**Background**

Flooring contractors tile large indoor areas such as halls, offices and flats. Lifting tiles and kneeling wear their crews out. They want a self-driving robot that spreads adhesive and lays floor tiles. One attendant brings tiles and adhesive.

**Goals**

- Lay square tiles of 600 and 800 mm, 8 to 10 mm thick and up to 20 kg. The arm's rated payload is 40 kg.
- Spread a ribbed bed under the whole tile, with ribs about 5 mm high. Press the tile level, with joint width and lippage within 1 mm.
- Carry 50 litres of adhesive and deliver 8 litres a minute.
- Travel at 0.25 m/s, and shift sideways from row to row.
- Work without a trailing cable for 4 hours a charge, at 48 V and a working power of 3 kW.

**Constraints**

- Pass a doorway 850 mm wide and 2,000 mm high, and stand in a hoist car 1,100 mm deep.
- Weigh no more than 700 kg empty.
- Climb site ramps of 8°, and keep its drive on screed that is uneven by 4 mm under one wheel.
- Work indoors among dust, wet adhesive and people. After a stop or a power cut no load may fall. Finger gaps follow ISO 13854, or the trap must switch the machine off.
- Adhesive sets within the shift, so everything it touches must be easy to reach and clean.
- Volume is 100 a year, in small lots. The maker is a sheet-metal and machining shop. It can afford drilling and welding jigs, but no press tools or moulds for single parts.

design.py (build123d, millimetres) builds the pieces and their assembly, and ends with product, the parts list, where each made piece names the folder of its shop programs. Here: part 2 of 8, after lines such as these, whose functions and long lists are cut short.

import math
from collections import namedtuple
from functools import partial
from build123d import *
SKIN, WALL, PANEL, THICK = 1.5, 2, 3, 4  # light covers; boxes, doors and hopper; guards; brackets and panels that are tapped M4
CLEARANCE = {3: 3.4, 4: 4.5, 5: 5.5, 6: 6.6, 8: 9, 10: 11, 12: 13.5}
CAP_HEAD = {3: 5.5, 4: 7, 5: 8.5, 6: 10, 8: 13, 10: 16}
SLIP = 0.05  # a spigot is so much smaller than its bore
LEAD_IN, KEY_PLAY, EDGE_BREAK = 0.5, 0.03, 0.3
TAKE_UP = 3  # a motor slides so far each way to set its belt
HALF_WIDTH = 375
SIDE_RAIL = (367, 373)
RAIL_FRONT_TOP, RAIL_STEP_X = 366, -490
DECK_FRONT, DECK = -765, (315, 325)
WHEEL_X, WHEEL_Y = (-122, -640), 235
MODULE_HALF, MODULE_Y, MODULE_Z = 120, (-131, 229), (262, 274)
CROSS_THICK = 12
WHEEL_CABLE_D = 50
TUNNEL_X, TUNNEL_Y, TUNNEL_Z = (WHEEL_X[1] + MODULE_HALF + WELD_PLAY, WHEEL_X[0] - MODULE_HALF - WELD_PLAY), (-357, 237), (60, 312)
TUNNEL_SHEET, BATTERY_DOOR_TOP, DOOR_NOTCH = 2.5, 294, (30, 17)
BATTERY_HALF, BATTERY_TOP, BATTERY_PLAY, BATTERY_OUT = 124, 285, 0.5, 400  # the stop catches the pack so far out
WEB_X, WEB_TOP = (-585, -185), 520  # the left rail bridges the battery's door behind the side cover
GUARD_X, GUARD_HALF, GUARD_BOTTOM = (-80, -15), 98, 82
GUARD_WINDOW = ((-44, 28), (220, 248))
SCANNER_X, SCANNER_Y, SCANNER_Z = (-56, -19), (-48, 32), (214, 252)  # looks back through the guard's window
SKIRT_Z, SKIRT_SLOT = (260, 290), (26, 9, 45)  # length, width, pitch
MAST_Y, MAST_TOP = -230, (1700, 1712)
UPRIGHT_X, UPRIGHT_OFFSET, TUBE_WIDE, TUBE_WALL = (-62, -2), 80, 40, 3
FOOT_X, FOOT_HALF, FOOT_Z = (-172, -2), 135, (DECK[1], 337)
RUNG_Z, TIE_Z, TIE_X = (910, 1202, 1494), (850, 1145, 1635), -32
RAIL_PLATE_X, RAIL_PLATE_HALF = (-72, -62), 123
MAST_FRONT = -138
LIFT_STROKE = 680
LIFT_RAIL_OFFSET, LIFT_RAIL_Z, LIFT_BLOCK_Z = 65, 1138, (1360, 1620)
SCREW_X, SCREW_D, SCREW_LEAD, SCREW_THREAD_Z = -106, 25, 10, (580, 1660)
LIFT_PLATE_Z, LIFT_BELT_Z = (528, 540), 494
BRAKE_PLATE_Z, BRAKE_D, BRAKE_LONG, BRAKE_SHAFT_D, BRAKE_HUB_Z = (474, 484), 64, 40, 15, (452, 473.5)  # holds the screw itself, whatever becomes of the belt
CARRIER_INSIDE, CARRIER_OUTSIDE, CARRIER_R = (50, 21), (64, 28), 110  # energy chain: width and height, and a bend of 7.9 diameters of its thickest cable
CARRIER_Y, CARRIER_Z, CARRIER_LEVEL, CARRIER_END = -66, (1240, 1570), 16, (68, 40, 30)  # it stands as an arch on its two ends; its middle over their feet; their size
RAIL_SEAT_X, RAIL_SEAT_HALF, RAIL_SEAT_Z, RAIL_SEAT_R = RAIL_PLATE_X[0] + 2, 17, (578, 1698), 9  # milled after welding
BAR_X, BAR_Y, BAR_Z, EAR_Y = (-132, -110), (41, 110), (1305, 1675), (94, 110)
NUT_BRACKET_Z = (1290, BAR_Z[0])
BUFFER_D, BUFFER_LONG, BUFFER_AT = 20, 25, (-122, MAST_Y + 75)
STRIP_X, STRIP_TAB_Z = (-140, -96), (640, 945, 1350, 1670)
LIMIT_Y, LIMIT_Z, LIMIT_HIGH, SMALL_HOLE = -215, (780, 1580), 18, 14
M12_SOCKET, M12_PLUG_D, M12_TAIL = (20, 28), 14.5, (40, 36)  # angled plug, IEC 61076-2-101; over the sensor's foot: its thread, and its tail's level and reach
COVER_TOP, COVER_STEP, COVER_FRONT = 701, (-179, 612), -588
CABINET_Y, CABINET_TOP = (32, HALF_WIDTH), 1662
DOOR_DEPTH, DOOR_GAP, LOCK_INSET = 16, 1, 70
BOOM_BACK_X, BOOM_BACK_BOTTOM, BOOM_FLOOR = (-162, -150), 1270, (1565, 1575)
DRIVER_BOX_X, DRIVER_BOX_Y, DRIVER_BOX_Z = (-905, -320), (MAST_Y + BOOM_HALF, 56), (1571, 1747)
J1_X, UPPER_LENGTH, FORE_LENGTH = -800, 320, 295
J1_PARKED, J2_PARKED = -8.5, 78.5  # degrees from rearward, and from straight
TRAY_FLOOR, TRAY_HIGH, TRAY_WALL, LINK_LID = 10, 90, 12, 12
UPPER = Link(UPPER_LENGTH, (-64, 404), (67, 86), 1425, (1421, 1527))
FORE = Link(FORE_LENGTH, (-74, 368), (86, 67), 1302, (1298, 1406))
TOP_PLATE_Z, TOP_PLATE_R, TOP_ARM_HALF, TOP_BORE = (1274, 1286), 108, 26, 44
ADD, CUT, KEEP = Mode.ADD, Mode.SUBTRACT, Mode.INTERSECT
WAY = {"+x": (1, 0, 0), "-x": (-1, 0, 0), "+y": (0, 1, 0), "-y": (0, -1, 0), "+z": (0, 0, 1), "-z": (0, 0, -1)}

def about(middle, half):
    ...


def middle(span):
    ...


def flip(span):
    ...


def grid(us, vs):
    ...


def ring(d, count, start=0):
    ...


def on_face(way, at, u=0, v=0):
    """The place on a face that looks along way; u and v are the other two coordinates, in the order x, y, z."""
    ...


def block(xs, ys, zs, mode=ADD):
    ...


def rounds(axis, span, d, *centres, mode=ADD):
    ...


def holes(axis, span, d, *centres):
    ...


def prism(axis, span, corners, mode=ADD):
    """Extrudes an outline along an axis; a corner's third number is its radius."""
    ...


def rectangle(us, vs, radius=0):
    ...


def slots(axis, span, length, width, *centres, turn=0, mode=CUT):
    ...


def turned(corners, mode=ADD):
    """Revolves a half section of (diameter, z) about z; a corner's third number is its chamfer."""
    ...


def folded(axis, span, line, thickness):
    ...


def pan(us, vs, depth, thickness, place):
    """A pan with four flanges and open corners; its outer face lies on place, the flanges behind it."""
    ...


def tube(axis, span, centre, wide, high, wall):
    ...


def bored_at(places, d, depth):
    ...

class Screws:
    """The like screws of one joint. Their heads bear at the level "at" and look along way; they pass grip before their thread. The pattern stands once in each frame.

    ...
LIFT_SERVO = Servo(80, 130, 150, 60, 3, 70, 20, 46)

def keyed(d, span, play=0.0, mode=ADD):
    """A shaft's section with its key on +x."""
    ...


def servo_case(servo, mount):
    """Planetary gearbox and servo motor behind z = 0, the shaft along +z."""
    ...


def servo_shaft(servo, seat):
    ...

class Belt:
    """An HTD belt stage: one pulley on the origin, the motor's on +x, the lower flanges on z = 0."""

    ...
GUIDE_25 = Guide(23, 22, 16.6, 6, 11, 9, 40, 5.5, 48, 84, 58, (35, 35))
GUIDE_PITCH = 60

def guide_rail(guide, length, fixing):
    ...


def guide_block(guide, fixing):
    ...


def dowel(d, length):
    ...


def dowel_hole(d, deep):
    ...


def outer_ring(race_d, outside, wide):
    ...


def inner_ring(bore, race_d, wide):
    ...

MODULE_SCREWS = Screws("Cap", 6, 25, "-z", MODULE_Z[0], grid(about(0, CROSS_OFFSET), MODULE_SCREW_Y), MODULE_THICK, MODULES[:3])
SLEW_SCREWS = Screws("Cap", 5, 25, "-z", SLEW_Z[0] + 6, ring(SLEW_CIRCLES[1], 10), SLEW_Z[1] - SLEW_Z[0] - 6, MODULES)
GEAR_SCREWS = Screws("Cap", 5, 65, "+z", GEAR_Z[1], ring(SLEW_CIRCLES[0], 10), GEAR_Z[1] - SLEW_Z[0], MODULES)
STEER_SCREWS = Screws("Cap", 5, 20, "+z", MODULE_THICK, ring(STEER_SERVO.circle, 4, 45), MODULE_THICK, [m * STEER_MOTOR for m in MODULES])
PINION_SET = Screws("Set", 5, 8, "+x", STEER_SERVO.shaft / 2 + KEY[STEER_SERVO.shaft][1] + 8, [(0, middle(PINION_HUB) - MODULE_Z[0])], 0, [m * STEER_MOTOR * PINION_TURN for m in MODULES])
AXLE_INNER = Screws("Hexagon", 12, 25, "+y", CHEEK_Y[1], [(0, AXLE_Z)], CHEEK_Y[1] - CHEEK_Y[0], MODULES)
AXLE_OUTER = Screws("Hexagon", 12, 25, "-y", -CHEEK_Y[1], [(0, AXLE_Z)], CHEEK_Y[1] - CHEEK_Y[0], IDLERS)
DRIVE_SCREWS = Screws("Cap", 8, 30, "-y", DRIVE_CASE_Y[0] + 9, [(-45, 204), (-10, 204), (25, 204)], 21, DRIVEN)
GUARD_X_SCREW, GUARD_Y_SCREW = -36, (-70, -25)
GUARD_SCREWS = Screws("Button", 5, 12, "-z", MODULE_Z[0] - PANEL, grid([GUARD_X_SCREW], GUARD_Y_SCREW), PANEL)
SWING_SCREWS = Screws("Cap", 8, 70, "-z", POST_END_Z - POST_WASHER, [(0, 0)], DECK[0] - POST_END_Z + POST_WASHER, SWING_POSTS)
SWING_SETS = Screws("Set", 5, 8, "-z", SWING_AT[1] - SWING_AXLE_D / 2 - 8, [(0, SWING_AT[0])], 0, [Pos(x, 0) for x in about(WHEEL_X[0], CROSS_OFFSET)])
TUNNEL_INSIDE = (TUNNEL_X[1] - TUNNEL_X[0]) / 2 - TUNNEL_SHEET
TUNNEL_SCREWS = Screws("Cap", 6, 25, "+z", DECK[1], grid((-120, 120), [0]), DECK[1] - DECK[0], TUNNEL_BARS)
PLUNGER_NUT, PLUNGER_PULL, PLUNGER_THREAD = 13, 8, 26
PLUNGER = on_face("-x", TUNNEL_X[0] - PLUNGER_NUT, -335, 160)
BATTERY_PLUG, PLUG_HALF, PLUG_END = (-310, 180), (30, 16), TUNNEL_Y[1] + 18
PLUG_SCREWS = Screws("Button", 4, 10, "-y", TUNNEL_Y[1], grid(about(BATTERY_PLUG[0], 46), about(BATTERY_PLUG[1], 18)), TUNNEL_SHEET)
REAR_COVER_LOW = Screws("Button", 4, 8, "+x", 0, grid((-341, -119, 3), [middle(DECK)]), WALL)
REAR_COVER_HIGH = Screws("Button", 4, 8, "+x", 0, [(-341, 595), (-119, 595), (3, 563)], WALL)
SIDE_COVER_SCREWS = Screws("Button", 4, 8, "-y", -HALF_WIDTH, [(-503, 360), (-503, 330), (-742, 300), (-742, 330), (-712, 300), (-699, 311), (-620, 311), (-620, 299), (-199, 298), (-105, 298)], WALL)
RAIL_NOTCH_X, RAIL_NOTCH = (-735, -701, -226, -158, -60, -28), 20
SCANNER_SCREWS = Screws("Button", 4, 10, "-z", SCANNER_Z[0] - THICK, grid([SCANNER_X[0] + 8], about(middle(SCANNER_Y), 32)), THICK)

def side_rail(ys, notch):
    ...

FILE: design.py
def make_left_rail():
    ys, front, rear, top = flip(SIDE_RAIL), TUNNEL_X[0] - 39, TUNNEL_X[1] + 3, BATTERY_DOOR_TOP + 4
    with BuildPart() as rail:
        side_rail(ys, [(front, MODULE_Z[0]), (front, 281, 3), (TUNNEL_X[0] - 3, 281), (TUNNEL_X[0] - 3, top, 3), (rear, top, 3), (rear, MODULE_Z[0])])
        prism("y", ys, [(WEB_X[0], DECK[0]), (WEB_X[1] + 60, DECK[0]), (WEB_X[1] + 60, DECK[1]), (WEB_X[1], WEB_TOP, 20), (WEB_X[0], WEB_TOP, 20)])
        prism("y", ys, [(-490, 328, 8), (-350, 328, 20), (-350, 462, 20), (-550, 462, 20), (-550, 369, 8), (-490, 369, 4)], CUT)  # the pump is drawn out here
        for x in RAIL_NOTCH_X:
            prism("y", ys, rectangle(about(x, RAIL_NOTCH / 2), (MODULE_Z[0] - 5, MODULE_Z[1]), 3), CUT)
        holes("y", ys, 7, (-583, 280), (-658, 272), (-610, 272), (-182, 272), (-131, 272))
        SIDE_COVER_SCREWS.through(SIDE_RAIL[1] - SIDE_RAIL[0])
    return rail.part


def make_right_rail():
    with BuildPart() as rail:
        side_rail(SIDE_RAIL, [])
        holes("y", SIDE_RAIL, 7, (-22, 272), (-602, 301), (-617, 330))
        CHAIN_GUARD_SCREWS.through(SIDE_RAIL[1] - SIDE_RAIL[0])
    return rail.part


def make_rear_skirt():
    length, width, pitch = SKIRT_SLOT
    with BuildPart() as skirt:
        block((-WALL, 0), about(0, HALF_WIDTH), SKIRT_Z)
        slots("x", (-WALL, 0), length, width, *[(side * (343 - k * pitch), middle(SKIRT_Z)) for side in (-1, 1) for k in range(6)])
        holes("x", (-WALL, 0), 7, *grid((-75, -25, 25, 75), [middle(SKIRT_Z)]))
    return skirt.part


def make_battery_tunnel():
    with BuildPart() as tunnel:
        folded("y", TUNNEL_Y, [(TUNNEL_X[0], TUNNEL_Z[0]), (TUNNEL_X[1], TUNNEL_Z[0]), (TUNNEL_X[1], TUNNEL_Z[1])], TUNNEL_SHEET)
        LATCH_SCREWS.clear()
    return tunnel.part


def make_tunnel_front():
    with BuildPart() as front:
        block((TUNNEL_X[0], TUNNEL_X[0] + TUNNEL_SHEET), TUNNEL_Y, (TUNNEL_Z[0] + TUNNEL_SHEET, TUNNEL_Z[1]))
        bored_at([PLUNGER], 17, PLUNGER_NUT + TUNNEL_SHEET)
    return front.part


def make_tunnel_end():
    ys = (TUNNEL_Y[1], TUNNEL_Y[1] + TUNNEL_SHEET)
    with BuildPart() as end:
        prism("y", ys, rectangle(TUNNEL_X, (TUNNEL_Z[0], TUNNEL_Z[1] - 1), 5))
        prism("y", ys, rectangle(*plug_room(4), 4), CUT)
        PLUG_SCREWS.clear()
    return end.part


def make_tunnel_bar():  # hangs the tunnel, and keeps the drawn-out pack from tipping
    with BuildPart() as bar:
        block(about(0, TUNNEL_INSIDE), about(0, CROSS_THICK / 2), (BATTERY_TOP + 1, DECK[0]))
        TUNNEL_SCREWS.blind()
    return bar.part


def make_battery_guide():
    face = BATTERY_HALF + BATTERY_PLAY
    with BuildPart() as guide:
        prism("z", about(0, CROSS_THICK / 2), [(TUNNEL_INSIDE, 0), (TUNNEL_INSIDE, 80), (face, 80, 2), (face, 36, 20), (TUNNEL_INSIDE - 3, 0)])
    return guide.part


def make_plunger_nut():
    with BuildPart() as nut:
        prism("z", (-PLUNGER_NUT, 0), ring(27.7, 6))
        holes("z", (-PLUNGER_NUT, 0), 16)
    return nut.part


def make_battery_stop():
    with BuildPart() as barrel:
        rounds("z", (-PLUNGER_THREAD, 0), 16)
        prism("z", (0, 8), ring(21.9, 6))
        holes("z", (-PLUNGER_THREAD, PLUNGER_PULL - 14), 8.1)
        holes("z", (-PLUNGER_THREAD, 8), 6.1)
    return barrel.part


def make_battery_stop_pin():
    tip = -PLUNGER_THREAD - PLUNGER_PULL
    with BuildPart() as pin:
        turned([(0, tip), (8, tip, 0.8), (8, -14), (6, -14), (6, 8), (18, 8), (18, 26), (31, 29), (31, 37, 3), (0, 37)])
    return pin.part


def plug_room(play):
    return [about(centre, half + play) for centre, half in zip(BATTERY_PLUG, PLUG_HALF)]


def make_battery():
    x, low, front, back, bow = middle(TUNNEL_X), TUNNEL_Z[0] + TUNNEL_SHEET, TUNNEL_Y[0] + 5, TUNNEL_Y[1] - 4, BATTERY_DOOR_Y + WALL + 0.5
    (wide, high), (_, stop_y, stop_z) = plug_room(0), PLUNGER.position
    with BuildPart() as pack:
        prism("y", (front, back), rectangle(about(x, BATTERY_HALF), (low, BATTERY_TOP), 10))
        chamfer(pack.faces().sort_by(Axis.Y)[-1].edges(), 8)
        prism("y", (front, front + 25), rectangle(about(x, 52), (185, 265), 10), CUT)
        prism("z", (215, 235), rectangle(about(x, 70), (bow, front + 10), 8))  # handle; the shut door keeps the pack in by it
        prism("z", (215, 235), rectangle(about(x, 52), (bow + 12, front + 20), 3), CUT)
        prism("z", (BATTERY_TOP - 50, BATTERY_TOP), rectangle(about(x, 60), (-70, 30), 10), CUT)
        rounds("x", about(x, 60), 20, (-20, BATTERY_TOP - 10.5))  # second handle, for two to lift it off
        block(about(x - BATTERY_HALF, PLUNGER_PULL + 1), (stop_y - 8, stop_y + BATTERY_OUT + 4), about(stop_z, 6), CUT)  # the stop's groove
        block(wide, (back, PLUG_END), high)
    return pack.part


def make_battery_socket():
    face, (x, z) = TUNNEL_Y[1] + TUNNEL_SHEET, BATTERY_PLUG
    with BuildPart() as socket:
        prism("y", (face, face + 9), rectangle(about(x, 54), about(z, 26), 6))
        prism("y", (face, PLUG_END + 7), rectangle(*plug_room(6), 4))
        prism("y", (face, PLUG_END), rectangle(*plug_room(BATTERY_PLAY + 0.3)), CUT)
        chamfer(socket.faces().sort_by(Axis.Y)[0].inner_wires()[0].edges(), 3)  # gathers the plug
        PLUG_SCREWS.through(9)
    return socket.part


BATTERY_DOOR_Y, BATTERY_DOOR_END = TUNNEL_Y[0] - DOOR_GAP - DOOR_DEPTH, TUNNEL_X[1] - 2 * DOOR_GAP
LATCH_Z, BATTERY_HINGE_Z = 204, (115, 217)
LATCH_SCREWS = Screws("Button", 4, 8, "-x", TUNNEL_X[1] - TUNNEL_SHEET, grid((-335, -305), [LATCH_Z]), TUNNEL_SHEET)


def make_battery_door():
    with BuildPart() as door:
        pan((TUNNEL_X[0], BATTERY_DOOR_END), (TUNNEL_Z[0] - 2 * WALL, BATTERY_DOOR_TOP), DOOR_DEPTH, WALL, on_face("-y", BATTERY_DOOR_Y))
        block(TUNNEL_X, (BATTERY_DOOR_Y, TUNNEL_Y[0]), (0, TUNNEL_Z[0]), CUT)  # no lower flange to hold water
        block(about(TUNNEL_X[0], DOOR_NOTCH[0]), (BATTERY_DOOR_Y, TUNNEL_Y[0]), about(BATTERY_DOOR_TOP, DOOR_NOTCH[1]), CUT)
        block(about(BATTERY_DOOR_END, DOOR_NOTCH[1]), (BATTERY_DOOR_Y, TUNNEL_Y[0]), about(BATTERY_DOOR_TOP, DOOR_NOTCH[1]), CUT)
    return door.part


def make_hinge_post():
    x, y = TUNNEL_X[0], TUNNEL_Y[0]
    with BuildPart() as post:
        prism("z", (-20, 0), [(x - DOOR_GAP, BATTERY_DOOR_Y), (x - DOOR_GAP, y), (x, y), (x, y + 20), (x - 16, y + 20, 8), (x - 16, BATTERY_DOOR_Y)])
    return post.part


LATCH_PIVOT = (TUNNEL_X[1] + 14, -335)


def make_toggle_latch():
    x = TUNNEL_X[1]
    with BuildPart() as latch:
        block((x, x + 9), (-347, -295), about(LATCH_Z, 13))
        for side in (-1, 1):
            block((x, x + 19), about(LATCH_PIVOT[1], 6), about(LATCH_Z + side * 11.1, 1.9))
        rounds("z", about(LATCH_Z, 10), 4, LATCH_PIVOT)
        LATCH_SCREWS.blind()
    return latch.part


def make_latch_lever():
    x = TUNNEL_X[1]
    with BuildPart() as lever:
        prism("z", about(LATCH_Z, 9), [(x + 10, -339), (x + 10, -368.1), (x + 2, -368.1), (x + 2, -371), (x + 14, -371, 3), (x + 19, -335, 8), (x + 28, -290), (x + 25, -290), (x + 10, -333)])
        holes("z", about(LATCH_Z, 9), 4.1, LATCH_PIVOT)
    return lever.part


def make_latch_catch():
    with BuildPart() as catch:
        block((BATTERY_DOOR_END, BATTERY_DOOR_END + 10), (-368, -361), about(LATCH_Z, 10))
    return catch.part


def make_rear_guard():
    front, rear = GUARD_X
    top, relief = MODULE_Z[0], 2 * PANEL + 0.5
    with BuildPart() as guard:
        folded("z", (GUARD_BOTTOM, top - relief), [(front, -GUARD_HALF), (rear, -GUARD_HALF), (rear, GUARD_HALF), (front, GUARD_HALF)], PANEL)
        folded("y", (relief - GUARD_HALF, -8), [(rear, top - 30), (rear, top), (rear - 35, top)], PANEL)
        block((front, front + 25), (-GUARD_HALF, PANEL - GUARD_HALF), (top - 2 * relief, top))  # this wing bears on the fixed module's plate
        prism("x", (rear - PANEL, rear), rectangle(*GUARD_WINDOW, 6), CUT)
        GUARD_SCREWS.clear()
    return guard.part


def make_scanner_shelf():
    zs, front, rear, (left, right) = (SCANNER_Z[0] - THICK, SCANNER_Z[0]), SCANNER_X[0] - 2, GUARD_X[1] - PANEL, about(middle(SCANNER_Y), 42)
    with BuildPart() as shelf:
        prism("z", zs, [(front, left, 4), (rear, left), (rear, right), (front, right, 4)])
        holes("z", zs, 16, (GUARD_X_SCREW, GUARD_Y_SCREW[1]))  # the driver reaches the guard's screw
        SCANNER_SCREWS.clear()
    return shelf.part


def make_rear_scanner():
    with BuildPart() as scanner:
        prism("x", SCANNER_X, rectangle(SCANNER_Y, SCANNER_Z, 3))
        prism("x", (SCANNER_X[1], GUARD_X[1]), rectangle(*[(low + 1, high - 1) for low, high in GUARD_WINDOW], 5))  # lens cover
        SCANNER_SCREWS.blind()
    return scanner.part


def make_side_cover():
    ys, (step_x, step_z) = (-HALF_WIDTH, WALL - HALF_WIDTH), COVER_STEP
    door_top = BATTERY_DOOR_TOP + 3
    with BuildPart() as cover:
        folded("z", (SKIRT_Z[1], step_z), [(-30, -HALF_WIDTH), (0, -HALF_WIDTH), (0, -100)], WALL)
        prism("y", ys, [(-30, SKIRT_Z[1]), (-30, step_z), (step_x, step_z), (step_x, COVER_TOP, 3), (COVER_FRONT, COVER_TOP, 3), (COVER_FRONT, RAIL_FRONT_TOP), (DECK_FRONT, RAIL_FRONT_TOP),
                        (DECK_FRONT, SKIRT_Z[1]), (TUNNEL_X[0] - 3, SKIRT_Z[1]), (TUNNEL_X[0] - 3, door_top), (TUNNEL_X[1] + 3, door_top), (TUNNEL_X[1] + 3, SKIRT_Z[1])])
        prism("x", (-WALL, 0), [(-100, SKIRT_Z[1]), (HALF_WIDTH, SKIRT_Z[1]), (HALF_WIDTH, DECK[1] - 1), (CABINET_Y[0] - 5, DECK[1] - 1), (CABINET_Y[0] - 5, 578), (-94, 578), (-94, step_z), (-100, step_z)])
        for pattern in (REAR_COVER_LOW, REAR_COVER_HIGH, SIDE_COVER_SCREWS):
            pattern.clear()
    return cover.part


# ================================================================ mast and lift
UPRIGHT_Y = about(MAST_Y, UPRIGHT_OFFSET)
RAIL_PLATE_THICK = RAIL_PLATE_X[1] - RAIL_PLATE_X[0]
LIFT_BELT = Belt(5, 25, 104, 32, 32, hanging=True)
LIFT_MOTOR_Y = MAST_Y + LIFT_BELT.centres
LIFT_STAGE = Pos(SCREW_X, MAST_Y, LIFT_BELT_Z) * Rot(0, 0, 90)
LIFT_MOTOR = Plane((SCREW_X, LIFT_MOTOR_Y, LIFT_PLATE_Z[1]), x_dir=WAY["+y"], z_dir=WAY["-z"]).location
LIFT_PULLEYS = [LIFT_STAGE, LIFT_STAGE * Pos(LIFT_BELT.centres, 0)]
LIFT_RAIL_HOLES = 19
LIFT_RAIL_LONG = (LIFT_RAIL_HOLES - 1) * GUIDE_PITCH + 20
LIFT_RAILS = [on_face("-x", RAIL_SEAT_X, y, LIFT_RAIL_Z) for y in about(MAST_Y, LIFT_RAIL_OFFSET)]
RAIL_SEAT_Y = (MAST_Y - LIFT_RAIL_OFFSET - GUIDE_25.wide / 2 + RAIL_SEAT_HALF, MAST_Y + LIFT_RAIL_OFFSET)  # the left rail is set against its seat's wall
LIFT_BLOCKS = [on_face("-x", RAIL_SEAT_X, y, z) for y, z in grid(about(MAST_Y, LIFT_RAIL_OFFSET), LIFT_BLOCK_Z)]
SUPPORT_Z = ((SCREW_THREAD_Z[0] - 35, SCREW_THREAD_Z[0]), (SCREW_THREAD_Z[1], SCREW_THREAD_Z[1] + 21))
SUPPORT_X = (-132, RAIL_PLATE_X[0])
JOURNAL_D, RACE_D, SUPPORT_BORE, RACE_WIDE, SUPPORT_LIP = 20, 31, 42, 12, 3  # size 04 bearings: an angular pair below, one above
LOCK_NUT_Z = (-20, -6)  # under the lowest bearing
SCREW_BEARINGS = [Pos(SCREW_X, MAST_Y, z) for z in (SCREW_THREAD_Z[0] - 2 * (SUPPORT_LIP + RACE_WIDE), SCREW_THREAD_Z[0] - SUPPORT_LIP - RACE_WIDE, SCREW_THREAD_Z[1] + SUPPORT_LIP)]
NUT_D, NUT_CIRCLE, NUT_FLANGE = 40, 51, 12
STOP_LUG_TOP = NUT_BRACKET_Z[0] - LIFT_STROKE - BUFFER_LONG
BUFFERS = [on_face("+z", STOP_LUG_TOP, *BUFFER_AT), on_face("-z", MAST_TOP[0], *BUFFER_AT)]
LIMIT_PLUGS = [on_face("+x", RAIL_PLATE_X[1], LIMIT_Y, z) for z in LIMIT_Z]  # pushed on from behind, between the uprights
LIMITS, LIMIT_LEAD = [LIMIT_PLUGS[0] * Rot(0, 0, 180), LIMIT_PLUGS[1]], (RAIL_PLATE_X[1] + M12_TAIL[0], LIMIT_Y - M12_TAIL[1] - 17)
SENSOR_NOSE_X, VANE_GAP = RAIL_PLATE_X[0] - 2, 1
VANE_Z = (LIMIT_Z[0] + LIFT_STROKE - 4, LIMIT_Z[1] + 4)  # its ends cover a sensor 4 ahead of each buffer
MAST_BOX = on_face("+x", RAIL_PLATE_X[1], MAST_Y, 655) * Rot(0, 0, 90)
BAR_Z_MIDDLE = middle(BAR_Z)
BARS = [Pos(0, MAST_Y), Pos(0, MAST_Y, 2 * BAR_Z_MIDDLE) * Rot(180, 0, 0)]  # the left one stands on its head

MAST_SCREWS = Screws("Cap", 10, 25, "+z", FOOT_Z[1], [*grid((-155, -95), about(MAST_Y, 120)), (-155, MAST_Y + 40), (-155, MAST_Y - 40), (-32, MAST_Y + 35), (-32, MAST_Y - 35)], FOOT_Z[1] - FOOT_Z[0])
LIFT_RAIL_SCREWS = Screws("Cap", 6, 20, "+z", GUIDE_25.high - GUIDE_25.sink, [(0, (k - LIFT_RAIL_HOLES // 2) * GUIDE_PITCH) for k in range(LIFT_RAIL_HOLES)], GUIDE_25.high - GUIDE_25.sink, LIFT_RAILS)
LIFT_BLOCK_SCREWS = Screws("Cap", 6, 20, "+z", GUIDE_25.total + 13, grid(*[about(0, apart / 2) for apart in GUIDE_25.holes]), 13, LIFT_BLOCKS)
FIXED_SCREWS = Screws("Cap", 8, 60, "-x", SUPPORT_X[1] - 51, grid(about(MAST_Y, 35), about(middle(SUPPORT_Z[0]), 9.5)), 51)
FLOATING_SCREWS = Screws("Cap", 8, 60, "-x", SUPPORT_X[1] - 51, grid(about(MAST_Y, 28), [middle(SUPPORT_Z[1])]), 51)
NUT_SCREWS = Screws("Cap", 6, 25, "-z", NUT_BRACKET_Z[0] - NUT_FLANGE, [(SCREW_X + u, MAST_Y + v) for u, v in ring(NUT_CIRCLE, 4, 45) + ring(NUT_CIRCLE, 2, 90)], NUT_FLANGE)
BRACKET_SCREW_Y = (52, 98)
BRACKET_SCREWS = Screws("Cap", 8, 30, "-z", NUT_BRACKET_Z[0], [(middle(BAR_X), MAST_Y + side * y) for side in (-1, 1) for y in BRACKET_SCREW_Y], NUT_BRACKET_Z[1] - NUT_BRACKET_Z[0])
LIFT_MOTOR_SCREWS = Screws("Cap", 6, 25, "+z", LIFT_PLATE_Z[1] - LIFT_PLATE_Z[0], ring(LIFT_SERVO.circle, 4, 45), LIFT_PLATE_Z[1] - LIFT_PLATE_Z[0], [LIFT_MOTOR])
LIFT_PLATE_SCREWS = Screws("Cap", 6, 25, "+x", RAIL_PLATE_X[1], [(MAST_Y + y, middle(LIFT_PLATE_Z)) for y in (-49, -30, 30, 49, 110)], RAIL_PLATE_THICK)
BELT_GUARD_Z, BELT_GUARD_AT = LIFT_BELT_Z - 6, [(SCREW_X, MAST_Y + y) for y in (60, 125)]  # between the belt's runs
BELT_GUARD_SCREWS = Screws("Cap", 6, 50, "-z", BELT_GUARD_Z, BELT_GUARD_AT, LIFT_PLATE_Z[0] - BELT_GUARD_Z)
VANE_SCREWS = Screws("Button", 4, 8, "-y", MAST_Y + BAR_Y[0] - WALL, grid([middle(BAR_X)], about(middle(VANE_Z), 40)), WALL)
LIFT_SETS = [LIFT_BELT.set_screw(bore, [place]) for bore, place in zip((17, LIFT_SERVO.shaft), LIFT_PULLEYS)]
BOOM_SCREWS = Screws("Cap", 8, 25, "-x", BOOM_BACK_X[0], grid(about(MAST_Y, middle(EAR_Y)), [BAR_Z_MIDDLE + z for z in (-168, -110, -30, 30, 110, 168)]), BOOM_BACK_X[1] - BOOM_BACK_X[0])
FRONT_COVER_SCREWS = Screws("Button", 4, 8, "-x", MAST_FRONT - SKIN, grid(about(MAST_Y, 60), (middle(LIFT_PLATE_Z), middle(MAST_TOP))), SKIN)
STRIPS = [Pos(0, MAST_Y - RAIL_PLATE_HALF), Pos(0, MAST_Y + RAIL_PLATE_HALF + PANEL)]
STRIP_SCREWS = [Screws("Button", 4, 10, way, MAST_Y + side * (RAIL_PLATE_HALF + PANEL), grid([middle(RAIL_PLATE_X)], STRIP_TAB_Z), PANEL) for way, side in (("-y", -1), ("+y", 1))]
LIMIT_SCREWS = Screws("Cap", 4, 25, "+z", LIMIT_HIGH, [(0, -28), (0, 28)], LIMIT_HIGH, LIMITS)
MAST_BOX_SCREWS = Screws("Button", 4, 16, "-z", -RAIL_PLATE_THICK, [(-54, 0), (54, 0)], RAIL_PLATE_THICK, [MAST_BOX])
TIE_END_Y = (CABINET_Y[0] - 6, CABINET_Y[0])
TIE_SCREWS = Screws("Button", 6, 12, "+y", CABINET_Y[0] + WALL, [(TIE_X, z + up) for z in TIE_Z for up in (-12, 12)], WALL)
TABS = [on_face("+x", -WALL, y, z) * Rot(0, 0, turn) for y, z, turn in ((-341, 595, 0), (-119, 595, 180))]
BRAKE = Pos(SCREW_X, MAST_Y) * Rot(0, 0, 90)
BRAKE_SCREWS = Screws("Cap", 4, 50, "-z", BRAKE_PLATE_Z[0] - BRAKE_LONG, ring(BRAKE_D - 10, 3, 90), BRAKE_LONG, [BRAKE])
BRAKE_PLATE_SCREWS = Screws("Cap", 6, 25, "+x", RAIL_PLATE_X[1], grid(about(MAST_Y, 32), [middle(BRAKE_PLATE_Z)]), RAIL_PLATE_THICK)
BOOM_DOWEL, BOOM_DOWELS = (6, 20), [on_face("+x", BOOM_BACK_X[1] - 10, y, BAR_Z_MIDDLE) for y in about(MAST_Y, middle(EAR_Y))]  # reamed together once the boom stands level
MAST_GROMMET = on_face("+x", middle(RAIL_PLATE_X), MAST_Y, 370)
CARRIER_X, CARRIER_ARCH_Z = (RAIL_PLATE_X[1] - CARRIER_LEVEL, RAIL_PLATE_X[1] - CARRIER_LEVEL - 2 * CARRIER_R), CARRIER_Z[0] + LIFT_STROKE / 2 + 5
CARRIER_ENDS = [on_face(way, x - WAY[way][0] * CARRIER_LEVEL, CARRIER_Y, z - CARRIER_END[1] / 2) for way, x, z in zip(("-x", "+x"), CARRIER_X, CARRIER_Z)]  # on the mast, and on the driver box
CARRIER_SCREWS = Screws("Cap", 5, 35, "+z", CARRIER_END[2], grid((-28, 28), [0]), CARRIER_END[2], CARRIER_ENDS)
CARRIER_CABLES = ((14, 15.5), (9, -2.5), (6, -18))  # diameter and place across, each between dividers: power, control, Ethernet


def make_mast_foot():
    with BuildPart() as foot:
        prism("z", FOOT_Z, rectangle(FOOT_X, about(MAST_Y, FOOT_HALF), 6))
        holes("z", FOOT_Z, WHEEL_CABLE_D, (WHEEL_X[0], -WHEEL_Y))
        MAST_SCREWS.clear()
    return foot.part


def make_mast_upright():
    with BuildPart() as upright:
        tube("z", (FOOT_Z[1], MAST_TOP[0]), (middle(UPRIGHT_X), 0), UPRIGHT_X[1] - UPRIGHT_X[0], TUBE_WIDE, TUBE_WALL)
        holes("x", (UPRIGHT_X[1] - TUBE_WALL, UPRIGHT_X[1]), 4.5, *[(0, z) for z in (625, 850, 1145, 1425, 1675)])  # vents
    return upright.part


def make_mast_rung():
    with BuildPart() as rung:
        tube("y", about(0, UPRIGHT_OFFSET - TUBE_WIDE / 2), (middle(UPRIGHT_X), 0), UPRIGHT_X[1] - UPRIGHT_X[0], TUBE_WIDE, TUBE_WALL)
        holes("z", about(0, TUBE_WIDE / 2), SMALL_HOLE, (LIMIT_LEAD[0], LIMIT_LEAD[1] - MAST_Y))  # limit switch lead
    return rung.part


def make_mast_tie():
    with BuildPart() as tie:
        tube("y", (UPRIGHT_Y[1] + TUBE_WIDE / 2, TIE_END_Y[0]), (TIE_X, 0), TUBE_WIDE, 60, TUBE_WALL)
        holes("x", (TIE_X + TUBE_WIDE / 2 - TUBE_WALL, TIE_X + TUBE_WIDE / 2), 4.5, (-93, -18), (-1, -18))  # vents
    return tie.part


def make_tie_end():
    with BuildPart() as end:
        prism("y", TIE_END_Y, rectangle(about(TIE_X, 22), about(0, 32), 5))
        holes("y", TIE_END_Y, TIE_SCREWS.d, (TIE_X, -12), (TIE_X, 12))
    return end.part


def make_mast_cap():
    near, far = about(MAST_Y, UPRIGHT_OFFSET + TUBE_WIDE / 2), about(MAST_Y, RAIL_PLATE_HALF)
    with BuildPart() as cap:
        prism("z", MAST_TOP, [(UPRIGHT_X[1], near[0], 5), (UPRIGHT_X[1], near[1], 5), (-55, near[1], 4), (-55, far[1], 4), (MAST_FRONT, far[1], 3), (MAST_FRONT, far[0], 3), (-55, far[0], 4), (-55, near[0], 4)])
        holes("z", MAST_TOP, 6, BUFFER_AT)
        FRONT_COVER_SCREWS.blind()
    return cap.part


def make_rail_plate():
    with BuildPart() as plate:
        block(RAIL_PLATE_X, about(MAST_Y, RAIL_PLATE_HALF), (FOOT_Z[1], MAST_TOP[0]))
        for y in RAIL_SEAT_Y:
            prism("x", (RAIL_PLATE_X[0], RAIL_SEAT_X), rectangle(about(y, RAIL_SEAT_HALF), RAIL_SEAT_Z, RAIL_SEAT_R), CUT)
        LIFT_PLATE_SCREWS.slotted()
        BRAKE_PLATE_SCREWS.clear()
        for pattern in (LIFT_RAIL_SCREWS, LIMIT_SCREWS, FIXED_SCREWS, FLOATING_SCREWS):
            pattern.through(RAIL_PLATE_THICK, *pattern.frames)
        bored_at(LIMITS, 13, RAIL_PLATE_THICK)
        bored_at([MAST_GROMMET * Pos(0, 0, RAIL_PLATE_THICK / 2)], WHEEL_CABLE_D, RAIL_PLATE_THICK)
        MAST_BOX_SCREWS.clear(MAST_BOX)
        for pattern in STRIP_SCREWS:
            pattern.blind()
    return plate.part


def make_lift_plate():
    right, back = MAST_Y + RAIL_PLATE_HALF, RAIL_PLATE_X[0]
    with BuildPart() as plate:
        prism("z", LIFT_PLATE_Z, [(back, MAST_Y - RAIL_PLATE_HALF), (back, right + TAKE_UP + 1), (-60, right + 14), (-60, LIFT_MOTOR_Y + 46, 10), (-152, LIFT_MOTOR_Y + 46, 10), (-152, right + 6), (MAST_FRONT, right - 8), (MAST_FRONT, MAST_Y - RAIL_PLATE_HALF, 3)])
        slots("z", LIFT_PLATE_Z, 80, 40, (SCREW_X - 20, MAST_Y))
        bored_at([LIFT_MOTOR * Rot(180, 0, 0)], LIFT_SERVO.pilot, 20)
        LIFT_MOTOR_SCREWS.clear(LIFT_MOTOR)
        LIFT_PLATE_SCREWS.blind()
        FRONT_COVER_SCREWS.blind()
        BELT_GUARD_SCREWS.through(LIFT_PLATE_Z[1] - LIFT_PLATE_Z[0])
    return plate.part


def make_belt_guard():
    with BuildPart() as guard:
        pan(about(SCREW_X, 31.5), flip((MAST_Y - 36, LIFT_MOTOR_Y + 36)), LIFT_PLATE_Z[0] - BELT_GUARD_Z - 1, SKIN, on_face("-z", BELT_GUARD_Z))
        block((SCREW_X + 28, RAIL_PLATE_X[0]), (MAST_Y - 40, MAST_Y + 11), (BELT_GUARD_Z, LIFT_PLATE_Z[0]), CUT)  # the rail plate closes this side
        slots("z", (BELT_GUARD_Z, BELT_GUARD_Z + SKIN), 62, 22, (SCREW_X + 20, MAST_Y))
        BELT_GUARD_SCREWS.clear()
    return guard.part


def make_guard_spacer():
    low, top = BELT_GUARD_Z + SKIN, LIFT_PLATE_Z[0]
    with BuildPart() as spacer:
        turned([(CLEARANCE[6], low), (14, low, LEAD_IN), (14, top, LEAD_IN), (CLEARANCE[6], top)])
    return spacer.part


def make_brake_plate():
    with BuildPart() as plate:
        prism("z", BRAKE_PLATE_Z, [(RAIL_PLATE_X[0], MAST_Y - 42), (RAIL_PLATE_X[0], MAST_Y + 42), (SCREW_X - 34, MAST_Y + 42, 20), (SCREW_X - 34, MAST_Y - 42, 20)])
        holes("z", BRAKE_PLATE_Z, 21, (SCREW_X, MAST_Y))
        BRAKE_SCREWS.through(BRAKE_PLATE_Z[1] - BRAKE_PLATE_Z[0], BRAKE)
        BRAKE_PLATE_SCREWS.blind()
    return plate.part


def make_lift_brake():
    top, low = BRAKE_PLATE_Z[0], BRAKE_PLATE_Z[0] - BRAKE_LONG
    with BuildPart() as brake:
        turned([(21, low), (BRAKE_D, low, 1), (BRAKE_D, top), (26.2, top), (26.2, BRAKE_HUB_Z[0] - 0.1), (21, BRAKE_HUB_Z[0] - 0.1)])
        BRAKE_SCREWS.clear()
    return brake.part

def make_lift_brake_hub():
    with BuildPart() as hub:
        rounds("z", BRAKE_HUB_Z, 26)
        keyed(BRAKE_SHAFT_D, BRAKE_HUB_Z, KEY_PLAY, CUT)
    return hub.part


def make_carrier_plate():  # it laps on the rail plate's back, or on the driver box's
    (wide, high, _), thick = CARRIER_END, CARRIER_X[1] - CARRIER_LEVEL - DRIVER_BOX_X[1]
    with BuildPart() as plate:
        prism("z", (-thick, 0), rectangle((-wide / 2 - 4, wide / 2 + 22), (-high / 2, high / 2 + 40), 4))
        CARRIER_SCREWS.through(thick)
    return plate.part


def carrier_end(side):
    wide, high, deep = CARRIER_END
    with BuildPart() as end:
        prism("z", (0, deep), rectangle(about(0, wide / 2), about(0, high / 2), 3))
        for d, across_chain in CARRIER_CABLES:
            holes("y", about(0, high / 2), d, (side * across_chain, CARRIER_LEVEL))
        CARRIER_SCREWS.clear()
    return end.part


def make_carrier_end():
    return carrier_end(-1)


def make_moving_carrier_end():
    return carrier_end(1)


def make_stop_lug():
    zs = (STOP_LUG_TOP - 20, STOP_LUG_TOP)
    with BuildPart() as lug:
        prism("z", zs, [(RAIL_PLATE_X[0], BUFFER_AT[1] - 20), (RAIL_PLATE_X[0], BUFFER_AT[1] + 25), (-134, BUFFER_AT[1] + 15, 5), (-134, BUFFER_AT[1] - 15, 5)])
        holes("z", zs, 6, BUFFER_AT)
    return lug.part


def make_front_gusset():
    with BuildPart() as gusset:
        prism("y", (-3, 3), [(RAIL_PLATE_X[0], FOOT_Z[1]), (RAIL_PLATE_X[0], 440), (RAIL_PLATE_X[0] - 10, 440), (FOOT_X[0] + 6, FOOT_Z[1] + 10), (FOOT_X[0] + 6, FOOT_Z[1])])
    return gusset.part


def make_side_gusset():
    y = UPRIGHT_Y[0] - TUBE_WIDE / 2
    with BuildPart() as gusset:
        prism("x", (-54, -48), [(y, FOOT_Z[1]), (y, 810), (y - 12, 810), (MAST_Y - FOOT_HALF, FOOT_Z[1])])
    return gusset.part


def make_cap_gusset():
    y, top = UPRIGHT_Y[1] - TUBE_WIDE / 2, MAST_TOP[0]
    with BuildPart() as gusset:
        prism("x", (-54, -48), [(y, top), (y - 62, top), (y - 62, top - 6), (y - 6, top - 34), (y, top - 34)])
        holes("x", (-54, -48), CLEARANCE[4], (y - 22, top - 9), (y - 18, top - 20))
    return gusset.part


def make_cover_tab():
    with BuildPart() as tab:
        prism("z", (-10, 0), [(-12, -12, 4), (11, -12), (11, 12), (-12, 12, 4)])
        holes("z", (-10, 0), REAR_COVER_HIGH.d)
    return tab.part


def make_lift_rail():
    return guide_rail(GUIDE_25, LIFT_RAIL_LONG, LIFT_RAIL_SCREWS)


def make_lift_block():
    return guide_block(GUIDE_25, LIFT_BLOCK_SCREWS)


def make_ball_screw():
    low, top = SCREW_THREAD_Z[0] - SUPPORT_LIP - LIFT_BELT_Z, SCREW_THREAD_Z[1] + SUPPORT_LIP - LIFT_BELT_Z
    end = BRAKE_HUB_Z[0] - 2 - LIFT_BELT_Z
    with BuildPart() as screw:
        turned([(0, end), (BRAKE_SHAFT_D, end, LEAD_IN), (BRAKE_SHAFT_D, 0), (17, 0, LEAD_IN), (17, 30), (JOURNAL_D, 30), (JOURNAL_D, low), (SCREW_D, low), (SCREW_D, top), (JOURNAL_D, top), (JOURNAL_D, top + RACE_WIDE + 1, LEAD_IN), (0, top + RACE_WIDE + 1)])
        keyed(17, (0, LIFT_BELT.high))
        keyed(BRAKE_SHAFT_D, (end + 3, end + 23))
    return screw.part


def make_ball_nut():
    seat, axis = NUT_BRACKET_Z[0], (SCREW_X, MAST_Y)
    with BuildPart() as nut:
        rounds("z", (seat - NUT_FLANGE, seat), 62, axis)
        block(about(SCREW_X, 24), about(MAST_Y, 31), (seat - NUT_FLANGE, seat), KEEP)
        rounds("z", (seat, seat + 73), NUT_D - SLIP, axis)
        holes("z", (seat - NUT_FLANGE, seat + 73), SCREW_D + 0.2, axis)
        NUT_SCREWS.clear()
    return nut.part


def screw_support(zs, half, fixing, races):
    prism("z", zs, rectangle(SUPPORT_X, about(MAST_Y, half), 2))
    holes("z", zs, RACE_D + 3, (SCREW_X, MAST_Y))
    bored_at([race * Pos(0, 0, RACE_WIDE) for race in races], SUPPORT_BORE, RACE_WIDE)
    fixing.sink(9)


def make_fixed_support():
    with BuildPart() as support:
        screw_support(SUPPORT_Z[0], 44, FIXED_SCREWS, SCREW_BEARINGS[:2])
    return support.part


def make_floating_support():
    with BuildPart() as support:
        screw_support(SUPPORT_Z[1], 38, FLOATING_SCREWS, SCREW_BEARINGS[2:])
    return support.part


def make_screw_bearing_outer_ring():
    return outer_ring(RACE_D, SUPPORT_BORE, RACE_WIDE)


def make_screw_bearing_inner_ring():
    return inner_ring(JOURNAL_D, RACE_D, RACE_WIDE)


def make_screw_lock_nut():
    with BuildPart() as nut:
        turned([(JOURNAL_D, 0), (26, 0), (26, LOCK_NUT_Z[1]), (34, LOCK_NUT_Z[1], 1), (34, LOCK_NUT_Z[0], 1), (JOURNAL_D, LOCK_NUT_Z[0])])
    return nut.part


def make_carriage_bar():
    with BuildPart() as bar:
        prism("z", BAR_Z, [(BAR_X[1], BAR_Y[0]), (BAR_X[1], BAR_Y[1]), (BOOM_BACK_X[1], EAR_Y[1]), (BOOM_BACK_X[1], EAR_Y[0]), (BAR_X[0], EAR_Y[0]), (BAR_X[0], BAR_Y[0])])
        VANE_SCREWS.blind(BARS[0].inverse())
        LIFT_BLOCK_SCREWS.sink(9, *[on_face("-x", RAIL_SEAT_X, LIFT_RAIL_OFFSET, z) for z in LIFT_BLOCK_Z])
        BOOM_SCREWS.blind(BARS[0].inverse())
        with Locations(on_face("-x", BOOM_BACK_X[1], middle(EAR_Y), BAR_Z_MIDDLE)):
            add(dowel_hole(BOOM_DOWEL[0], 14), mode=CUT)
        BRACKET_SCREWS.blind(*[bar_place.inverse() for bar_place in BARS])
    return bar.part


def make_nut_bracket():
    side = [(BAR_X[0], BAR_Y[1], 3), (BAR_X[1], BAR_Y[1], 3), (BAR_X[1], 38, 8), (RAIL_PLATE_X[0] - 6, 38, 6)]
    with BuildPart() as bracket:
        prism("z", NUT_BRACKET_Z, [(x, MAST_Y + y, r) for x, y, r in side] + [(x, MAST_Y - y, r) for x, y, r in side[::-1]])
        holes("z", NUT_BRACKET_Z, NUT_D, (SCREW_X, MAST_Y))
        NUT_SCREWS.through(NUT_BRACKET_Z[1] - NUT_BRACKET_Z[0])
        BRACKET_SCREWS.clear()
    return bracket.part


def make_lift_motor():
    return servo_case(LIFT_SERVO, LIFT_MOTOR_SCREWS)


def make_lift_motor_shaft():
    return servo_shaft(LIFT_SERVO, LIFT_BELT.high)


def make_screw_pulley():
    return LIFT_BELT.pulley(0, 17, LIFT_SETS[0])


def make_lift_motor_pulley():
    return LIFT_BELT.pulley(1, LIFT_SERVO.shaft, LIFT_SETS[1])


def make_lift_belt():
    return LIFT_BELT.belt()


def make_buffer():
    with BuildPart() as buffer:
        turned([(0, -10), (6, -10, 0.6), (6, 0), (BUFFER_D, 0), (BUFFER_D, BUFFER_LONG, 2), (0, BUFFER_LONG)])
    return buffer.part


def make_limit_switch():
    with BuildPart() as switch:
        prism("z", (0, LIMIT_HIGH), rectangle((-15, 15), (-38, 38), 3))
        prism("z", (2, LIMIT_HIGH), rectangle((-10, 10), (-50, -34), 4))  # status lamp
        rounds("z", (SENSOR_NOSE_X - RAIL_PLATE_X[1], 0), 12)
        rounds("z", (LIMIT_HIGH, M12_SOCKET[1]), 12)  # M12 receptacle
        LIMIT_SCREWS.clear()
    return switch.part


def make_sensor_plug():
    (mouth, floor), (level, reach) = M12_SOCKET, M12_TAIL
    with BuildPart() as plug:
        turned([(12, mouth), (M12_PLUG_D, mouth, LEAD_IN), (M12_PLUG_D, level + 7, 2), (0, level + 7), (0, floor), (12, floor)])
        rounds("x", (-reach, 0), 10, (0, level))
    return plug.part


def make_limit_vane():
    x, y = SENSOR_NOSE_X - VANE_GAP, MAST_Y + BAR_Y[0]
    with BuildPart() as vane:
        folded("z", VANE_Z, [(x, LIMIT_Y - 8), (x, y), (BAR_X[0] + 1, y)], WALL)
        VANE_SCREWS.slotted(travel=1.5)
    return vane.part


def make_boom_dowel():
    return dowel(*BOOM_DOWEL)


def make_junction_box():
    with BuildPart() as box:
        prism("z", (0, 24), rectangle((-62, 62), (-32, 32), 5))
        prism("z", (24, 34), rectangle((-63, 63), (-33, 33), 6))
        MAST_BOX_SCREWS.blind()
    return box.part


def make_mast_front_cover():
    with BuildPart() as cover:
        prism("x", (MAST_FRONT - SKIN, MAST_FRONT), rectangle(about(MAST_Y, EAR_Y[0] - 3), (LIFT_PLATE_Z[0] - 3, MAST_TOP[1]), 2))
        FRONT_COVER_SCREWS.slotted()
    return cover.part


def make_mast_side_cover():
    ys = (-PANEL, 0)
    with BuildPart() as cover:
        prism("y", ys, rectangle(STRIP_X, (LIFT_PLATE_Z[1] + 20, MAST_TOP[1]), 2))
        for z in STRIP_TAB_Z:
            prism("y", ys, rectangle((STRIP_X[1] - 5, RAIL_PLATE_X[1] + 2), about(z, 8), 2))
        STRIP_SCREWS[0].clear(STRIPS[0].inverse())
    return cover.part


# ================================================================ arm joints: origin on the reducer's seat, +x toward the motor
Reducer = namedtuple("Reducer", "flange_d flange circle screw body depth out_z length bore shaft out_d out_circle out_screw in_d in_circle in_screw pilot pin")
SIZE_40 = Reducer(175, 14, 158, 6, 140, 40, 30, 79, 46, 55, 118, 88, 6, 64, 55, 4, 74, (6, 18))
SIZE_32 = Reducer(147, 11, 132, 5, 115, 32.5, 25, 65.5, 36, 44, 97, 72, 5, 54, 45, 4, 60, (5, 16))
SIZE_25 = Reducer(115, 9, 102, 4, 90, 27.5, 21, 55.5, 29, 35, 76, 57, 4, 42, 35.5, 3, 47, (4, 14))
PILOT_DEEP = 3  # in the output's face
PIN_PROUD, PIN_PLAY, PIN_TRAVEL = 5, 0.03, 1  # a dowel stands in a radial slot, so it only clocks what the pilot centres: its play across the slot, and each way along it
PIN_SLIP = 0.02  # the dowel slides into the reducer's output and is bonded, so no press force goes through the bearing
SlipRing = namedtuple("SlipRing", "d long rotor_d")  # a capsule that hangs from the lid into the joint's sleeve
J2_RING, J3_RING, ROTOR_LONG, RING_EARS = SlipRing(25, 80, 20), SlipRing(20, 60, 13), 16, 28
J1_AT = Pos(J1_X, MAST_Y)
LINK_1 = J1_AT * Rot(0, 0, J1_PARKED)
LINK_2 = LINK_1 * Pos(UPPER_LENGTH, 0) * Rot(0, 0, J2_PARKED)
GRIPPER = Pos((LINK_2 * Pos(FORE_LENGTH, 0)).position)


def lid_span(link):
    return link.bottom + TRAY_HIGH, link.bottom + TRAY_HIGH + LINK_LID


class Joint:
    """A hollow strain wave unit on its link's floor with the output down, a belt, and a servo motor that lies behind a bevel head."""

    def __init__(self, unit, belt, flange, motor_long, shaft, carrier, seat, carried, hub_bottom, head_z, lengths, sleeve_high):
        self.unit, self.belt, self.flange, self.motor_long, self.shaft, self.seat = unit, belt, flange, motor_long, shaft, seat
        self.place = carrier * seat
        self.out_z, self.in_z = unit.flange - unit.out_z, unit.flange + unit.length - unit.out_z - 1
        self.motor_seat = Pos(belt.centres, 0)
        self.motor, self.stage = self.place * self.motor_seat, self.place * Pos(0, 0, flange + 1)
        self.pulley = self.stage * self.motor_seat
        self.carried, self.output = carried, carried * Pos(0, 0, seat.position.Z)
        self.hub_z = (hub_bottom, seat.position.Z + self.out_z)
        self.sleeve_z = (self.hub_z[1] - 10, seat.position.Z + sleeve_high)  # it keeps the cables off the input shaft and its pulley
        self.hub_pin_at, self.output_pin_at = ring(unit.out_circle, 2)
        self.pins = [carried * Pos(*at, face - PIN_PROUD) for at, face in ((self.output_pin_at, self.hub_z[1]), (self.hub_pin_at, self.hub_z[0]))]  # bonded in the output; pressed into the hub
        self.slot = (unit.pin[0] + 2 * PIN_TRAVEL, unit.pin[0] + PIN_PLAY, PIN_PROUD + 1)  # length, width, depth
        self.flange_screws = Screws("Cap", unit.screw, lengths[0], "+z", unit.flange, ring(unit.circle, 12, 15), unit.flange, [self.place])
        self.output_screws = Screws("Cap", unit.out_screw, lengths[1], "-z", head_z, ring(unit.out_circle, 12, 15), self.hub_z[1] - head_z, [carried])
        self.input_screws = Screws("Cap", unit.in_screw, 12, "+z", self.in_z + 8, ring(unit.in_circle, 6), 8, [self.place])
        self.motor_screws = Screws("Button", 5, 16, "-z", -TRAY_FLOOR, grid(*[about(0, flange / 2 - 8)] * 2), TRAY_FLOOR, [self.motor])
        self.set_screw = belt.set_screw(shaft, [self.pulley])

    def housing(self):
        unit = self.unit
        with BuildPart() as case:
            turned([(unit.shaft + 0.9, unit.flange - 2), (unit.out_d + 0.2, unit.flange - 2), (unit.out_d + 0.2, self.out_z + 1), (unit.body - SLIP, self.out_z + 1, 0.8), (unit.body - SLIP, 0), (unit.flange_d, 0),
                    (unit.flange_d, unit.flange), (unit.body, unit.flange), (unit.body, unit.flange + unit.depth, 0.8), (unit.shaft + 0.9, unit.flange + unit.depth)])
            self.flange_screws.clear()
        return case.part

    def output_ring(self):
        unit = self.unit
        with BuildPart() as disc:
            turned([(unit.shaft + 0.2, self.out_z + PILOT_DEEP), (unit.pilot, self.out_z + PILOT_DEEP), (unit.pilot, self.out_z, LEAD_IN), (unit.out_d, self.out_z, LEAD_IN), (unit.out_d, unit.flange - 2.2), (unit.shaft + 0.2, unit.flange - 2.2)])
            with Locations(on_face("-z", self.out_z, *self.output_pin_at)):
                add(dowel_hole(unit.pin[0] + PIN_SLIP, unit.pin[1] - PIN_PROUD), mode=CUT)
            self.output_screws.through(1.5 * unit.out_screw, Pos(0, 0, -self.seat.position.Z))
        return disc.part

    def input_shaft(self):
        unit, collar = self.unit, self.unit.flange + self.unit.depth + 0.2
        with BuildPart() as shaft:
            turned([(unit.bore, self.out_z - 1), (unit.shaft, self.out_z - 1), (unit.shaft, collar), (unit.in_d, collar), (unit.in_d, self.in_z), (unit.bore, self.in_z)])
            self.input_screws.through(5)
        return shaft.part

    def driven_pulley(self):
        unit, face = self.unit, self.in_z - self.flange - 1
        with BuildPart() as pulley:
            self.belt.toothed(0)
            rounds("z", (face - 3, 0), unit.in_d + 6)
            holes("z", (face - 3, face), unit.in_d + SLIP)
            holes("z", (face + 8, self.belt.high), unit.in_circle + CAP_HEAD[unit.in_screw] + 1)
            holes("z", (face, face + 8), unit.bore)
            self.input_screws.clear(Pos(0, 0, -self.flange - 1))
        return pulley.part

    def motor_case(self):
        half, end = self.flange / 2, self.flange / 2 + self.motor_long
        with BuildPart() as case:
            prism("z", (0, self.flange), rectangle(about(0, half), about(0, half), 4))  # bevel head
            prism("x", (half, half + 22), rectangle(about(0, half), (0, self.flange), 5))
            prism("x", (half + 22, end - 18), rectangle(about(0, half - 1), (1, self.flange - 1), 12))
            rounds("x", (end - 18, end), self.flange - 8, (0, half))  # encoder
            block((end - 46, end - 22), (half - 2, half + 10), about(half, 11))  # plug
            holes("z", (self.flange - 20, self.flange), self.shaft + 0.1)
            self.motor_screws.blind()
        return case.part

    def motor_shaft(self):
        with BuildPart() as shaft:
            rounds("z", (self.flange - 19.9, self.flange + 1), self.shaft)
            keyed(self.shaft, (self.flange + 1, self.flange + 1 + self.belt.high))
        return shaft.part

    def sleeve(self):
        low, top = self.sleeve_z
        outside, inside = self.unit.bore - 2 - SLIP, self.unit.bore - 6
        with BuildPart() as sleeve:
            turned([(inside, low), (outside, low, LEAD_IN), (outside, top, LEAD_IN), (inside, top, 1)])
        return sleeve.part

    def hub_inside(self):
        """The pilot, room for the input shaft's end, the sleeve's seat and its shoulder."""
        top, unit, shoulder = self.hub_z[1], self.unit, self.sleeve_z[0]
        pilot, tip = unit.pilot - 0.02, top + PILOT_DEEP - 0.5
        return [(pilot, top), (pilot, tip, LEAD_IN), (unit.shaft + 4, tip), (unit.shaft + 4, top - 2), (unit.bore - 2, top - 2, LEAD_IN), (unit.bore - 2, shoulder), (unit.bore - 6, shoulder)]

    def pin_slot(self, face, at):
        long, wide, deep = self.slot
        slots("z", (face - deep, face), long, wide, at)

    def hub(self):
        (low, top), spigot = self.hub_z, HUB_SPIGOT - SLIP
        with BuildPart() as hub:
            turned([*self.hub_inside(), (self.unit.bore - 6, low - 5), (spigot, low - 5, LEAD_IN), (spigot, low), (self.unit.out_d, low, LEAD_IN), (self.unit.out_d, top, LEAD_IN)])
            holes("z", self.hub_z, self.unit.pin[0], self.hub_pin_at)
            self.pin_slot(top, self.output_pin_at)
            self.output_screws.clear()
        return hub.part


def end_seat(link):
    return Pos(link.length, 0, link.bottom + TRAY_FLOOR) * Rot(0, 0, 180)


HUB_SPIGOT = 56
J1 = Joint(SIZE_40, Belt(5, 15, 95, 48, 32), 80, 150, 19, J1_AT, Pos(0, 0, BOOM_FLOOR[1]), LINK_1, lid_span(UPPER)[1], lid_span(UPPER)[0], (25, 50), 108)
J2 = Joint(SIZE_32, Belt(5, 15, 80, 40, 32), 60, 126, 14, LINK_1, end_seat(UPPER), LINK_2, lid_span(FORE)[1], lid_span(FORE)[0], (20, 35), 86)
J3 = Joint(SIZE_25, Belt(5, 15, 70, 32, 32), 60, 112, 14, LINK_2, end_seat(FORE), GRIPPER, TOP_PLATE_Z[1], TOP_PLATE_Z[1] + 7, (16, 12), 86)


def make_j1_reducer():
    return J1.housing()


def make_j1_reducer_output():
    return J1.output_ring()


def make_j1_reducer_input():
    return J1.input_shaft()


def make_j1_pulley():
    return J1.driven_pulley()


def make_j1_belt():
    return J1.belt.belt()


def make_j1_motor():
    return J1.motor_case()


def make_j1_motor_shaft():
    return J1.motor_shaft()


def make_j1_motor_pulley():
    return J1.belt.pulley(1, J1.shaft, J1.set_screw)


def make_j1_sleeve():
    return J1.sleeve()


def make_j1_pin():
    return dowel(*J1.unit.pin)


def make_j1_hub():
    return J1.hub()


def make_j2_reducer():
    return J2.housing()


def make_j2_reducer_output():
    return J2.output_ring()


def make_j2_reducer_input():
    return J2.input_shaft()


def make_j2_pulley():
    return J2.driven_pulley()


def make_j2_belt():
    return J2.belt.belt()


def make_j2_motor():
    return J2.motor_case()


def make_j2_motor_shaft():
    return J2.motor_shaft()


def make_j2_motor_pulley():
    return J2.belt.pulley(1, J2.shaft, J2.set_screw)


def make_j2_sleeve():
    return J2.sleeve()


def make_j2_pin():
    return dowel(*J2.unit.pin)


def make_j2_hub():
    return J2.hub()


def make_j3_reducer():
    return J3.housing()


def make_j3_reducer_output():
    return J3.output_ring()


def make_j3_reducer_input():
    return J3.input_shaft()


def make_j3_pulley():
    return J3.driven_pulley()


def make_j3_belt():
    return J3.belt.belt()


def make_j3_motor():
    return J3.motor_case()


def make_j3_motor_shaft():
    return J3.motor_shaft()


def make_j3_motor_pulley():
    return J3.belt.pulley(1, J3.shaft, J3.set_screw)


def make_j3_sleeve():
    return J3.sleeve()


def make_j3_pin():
    return dowel(*J3.unit.pin)
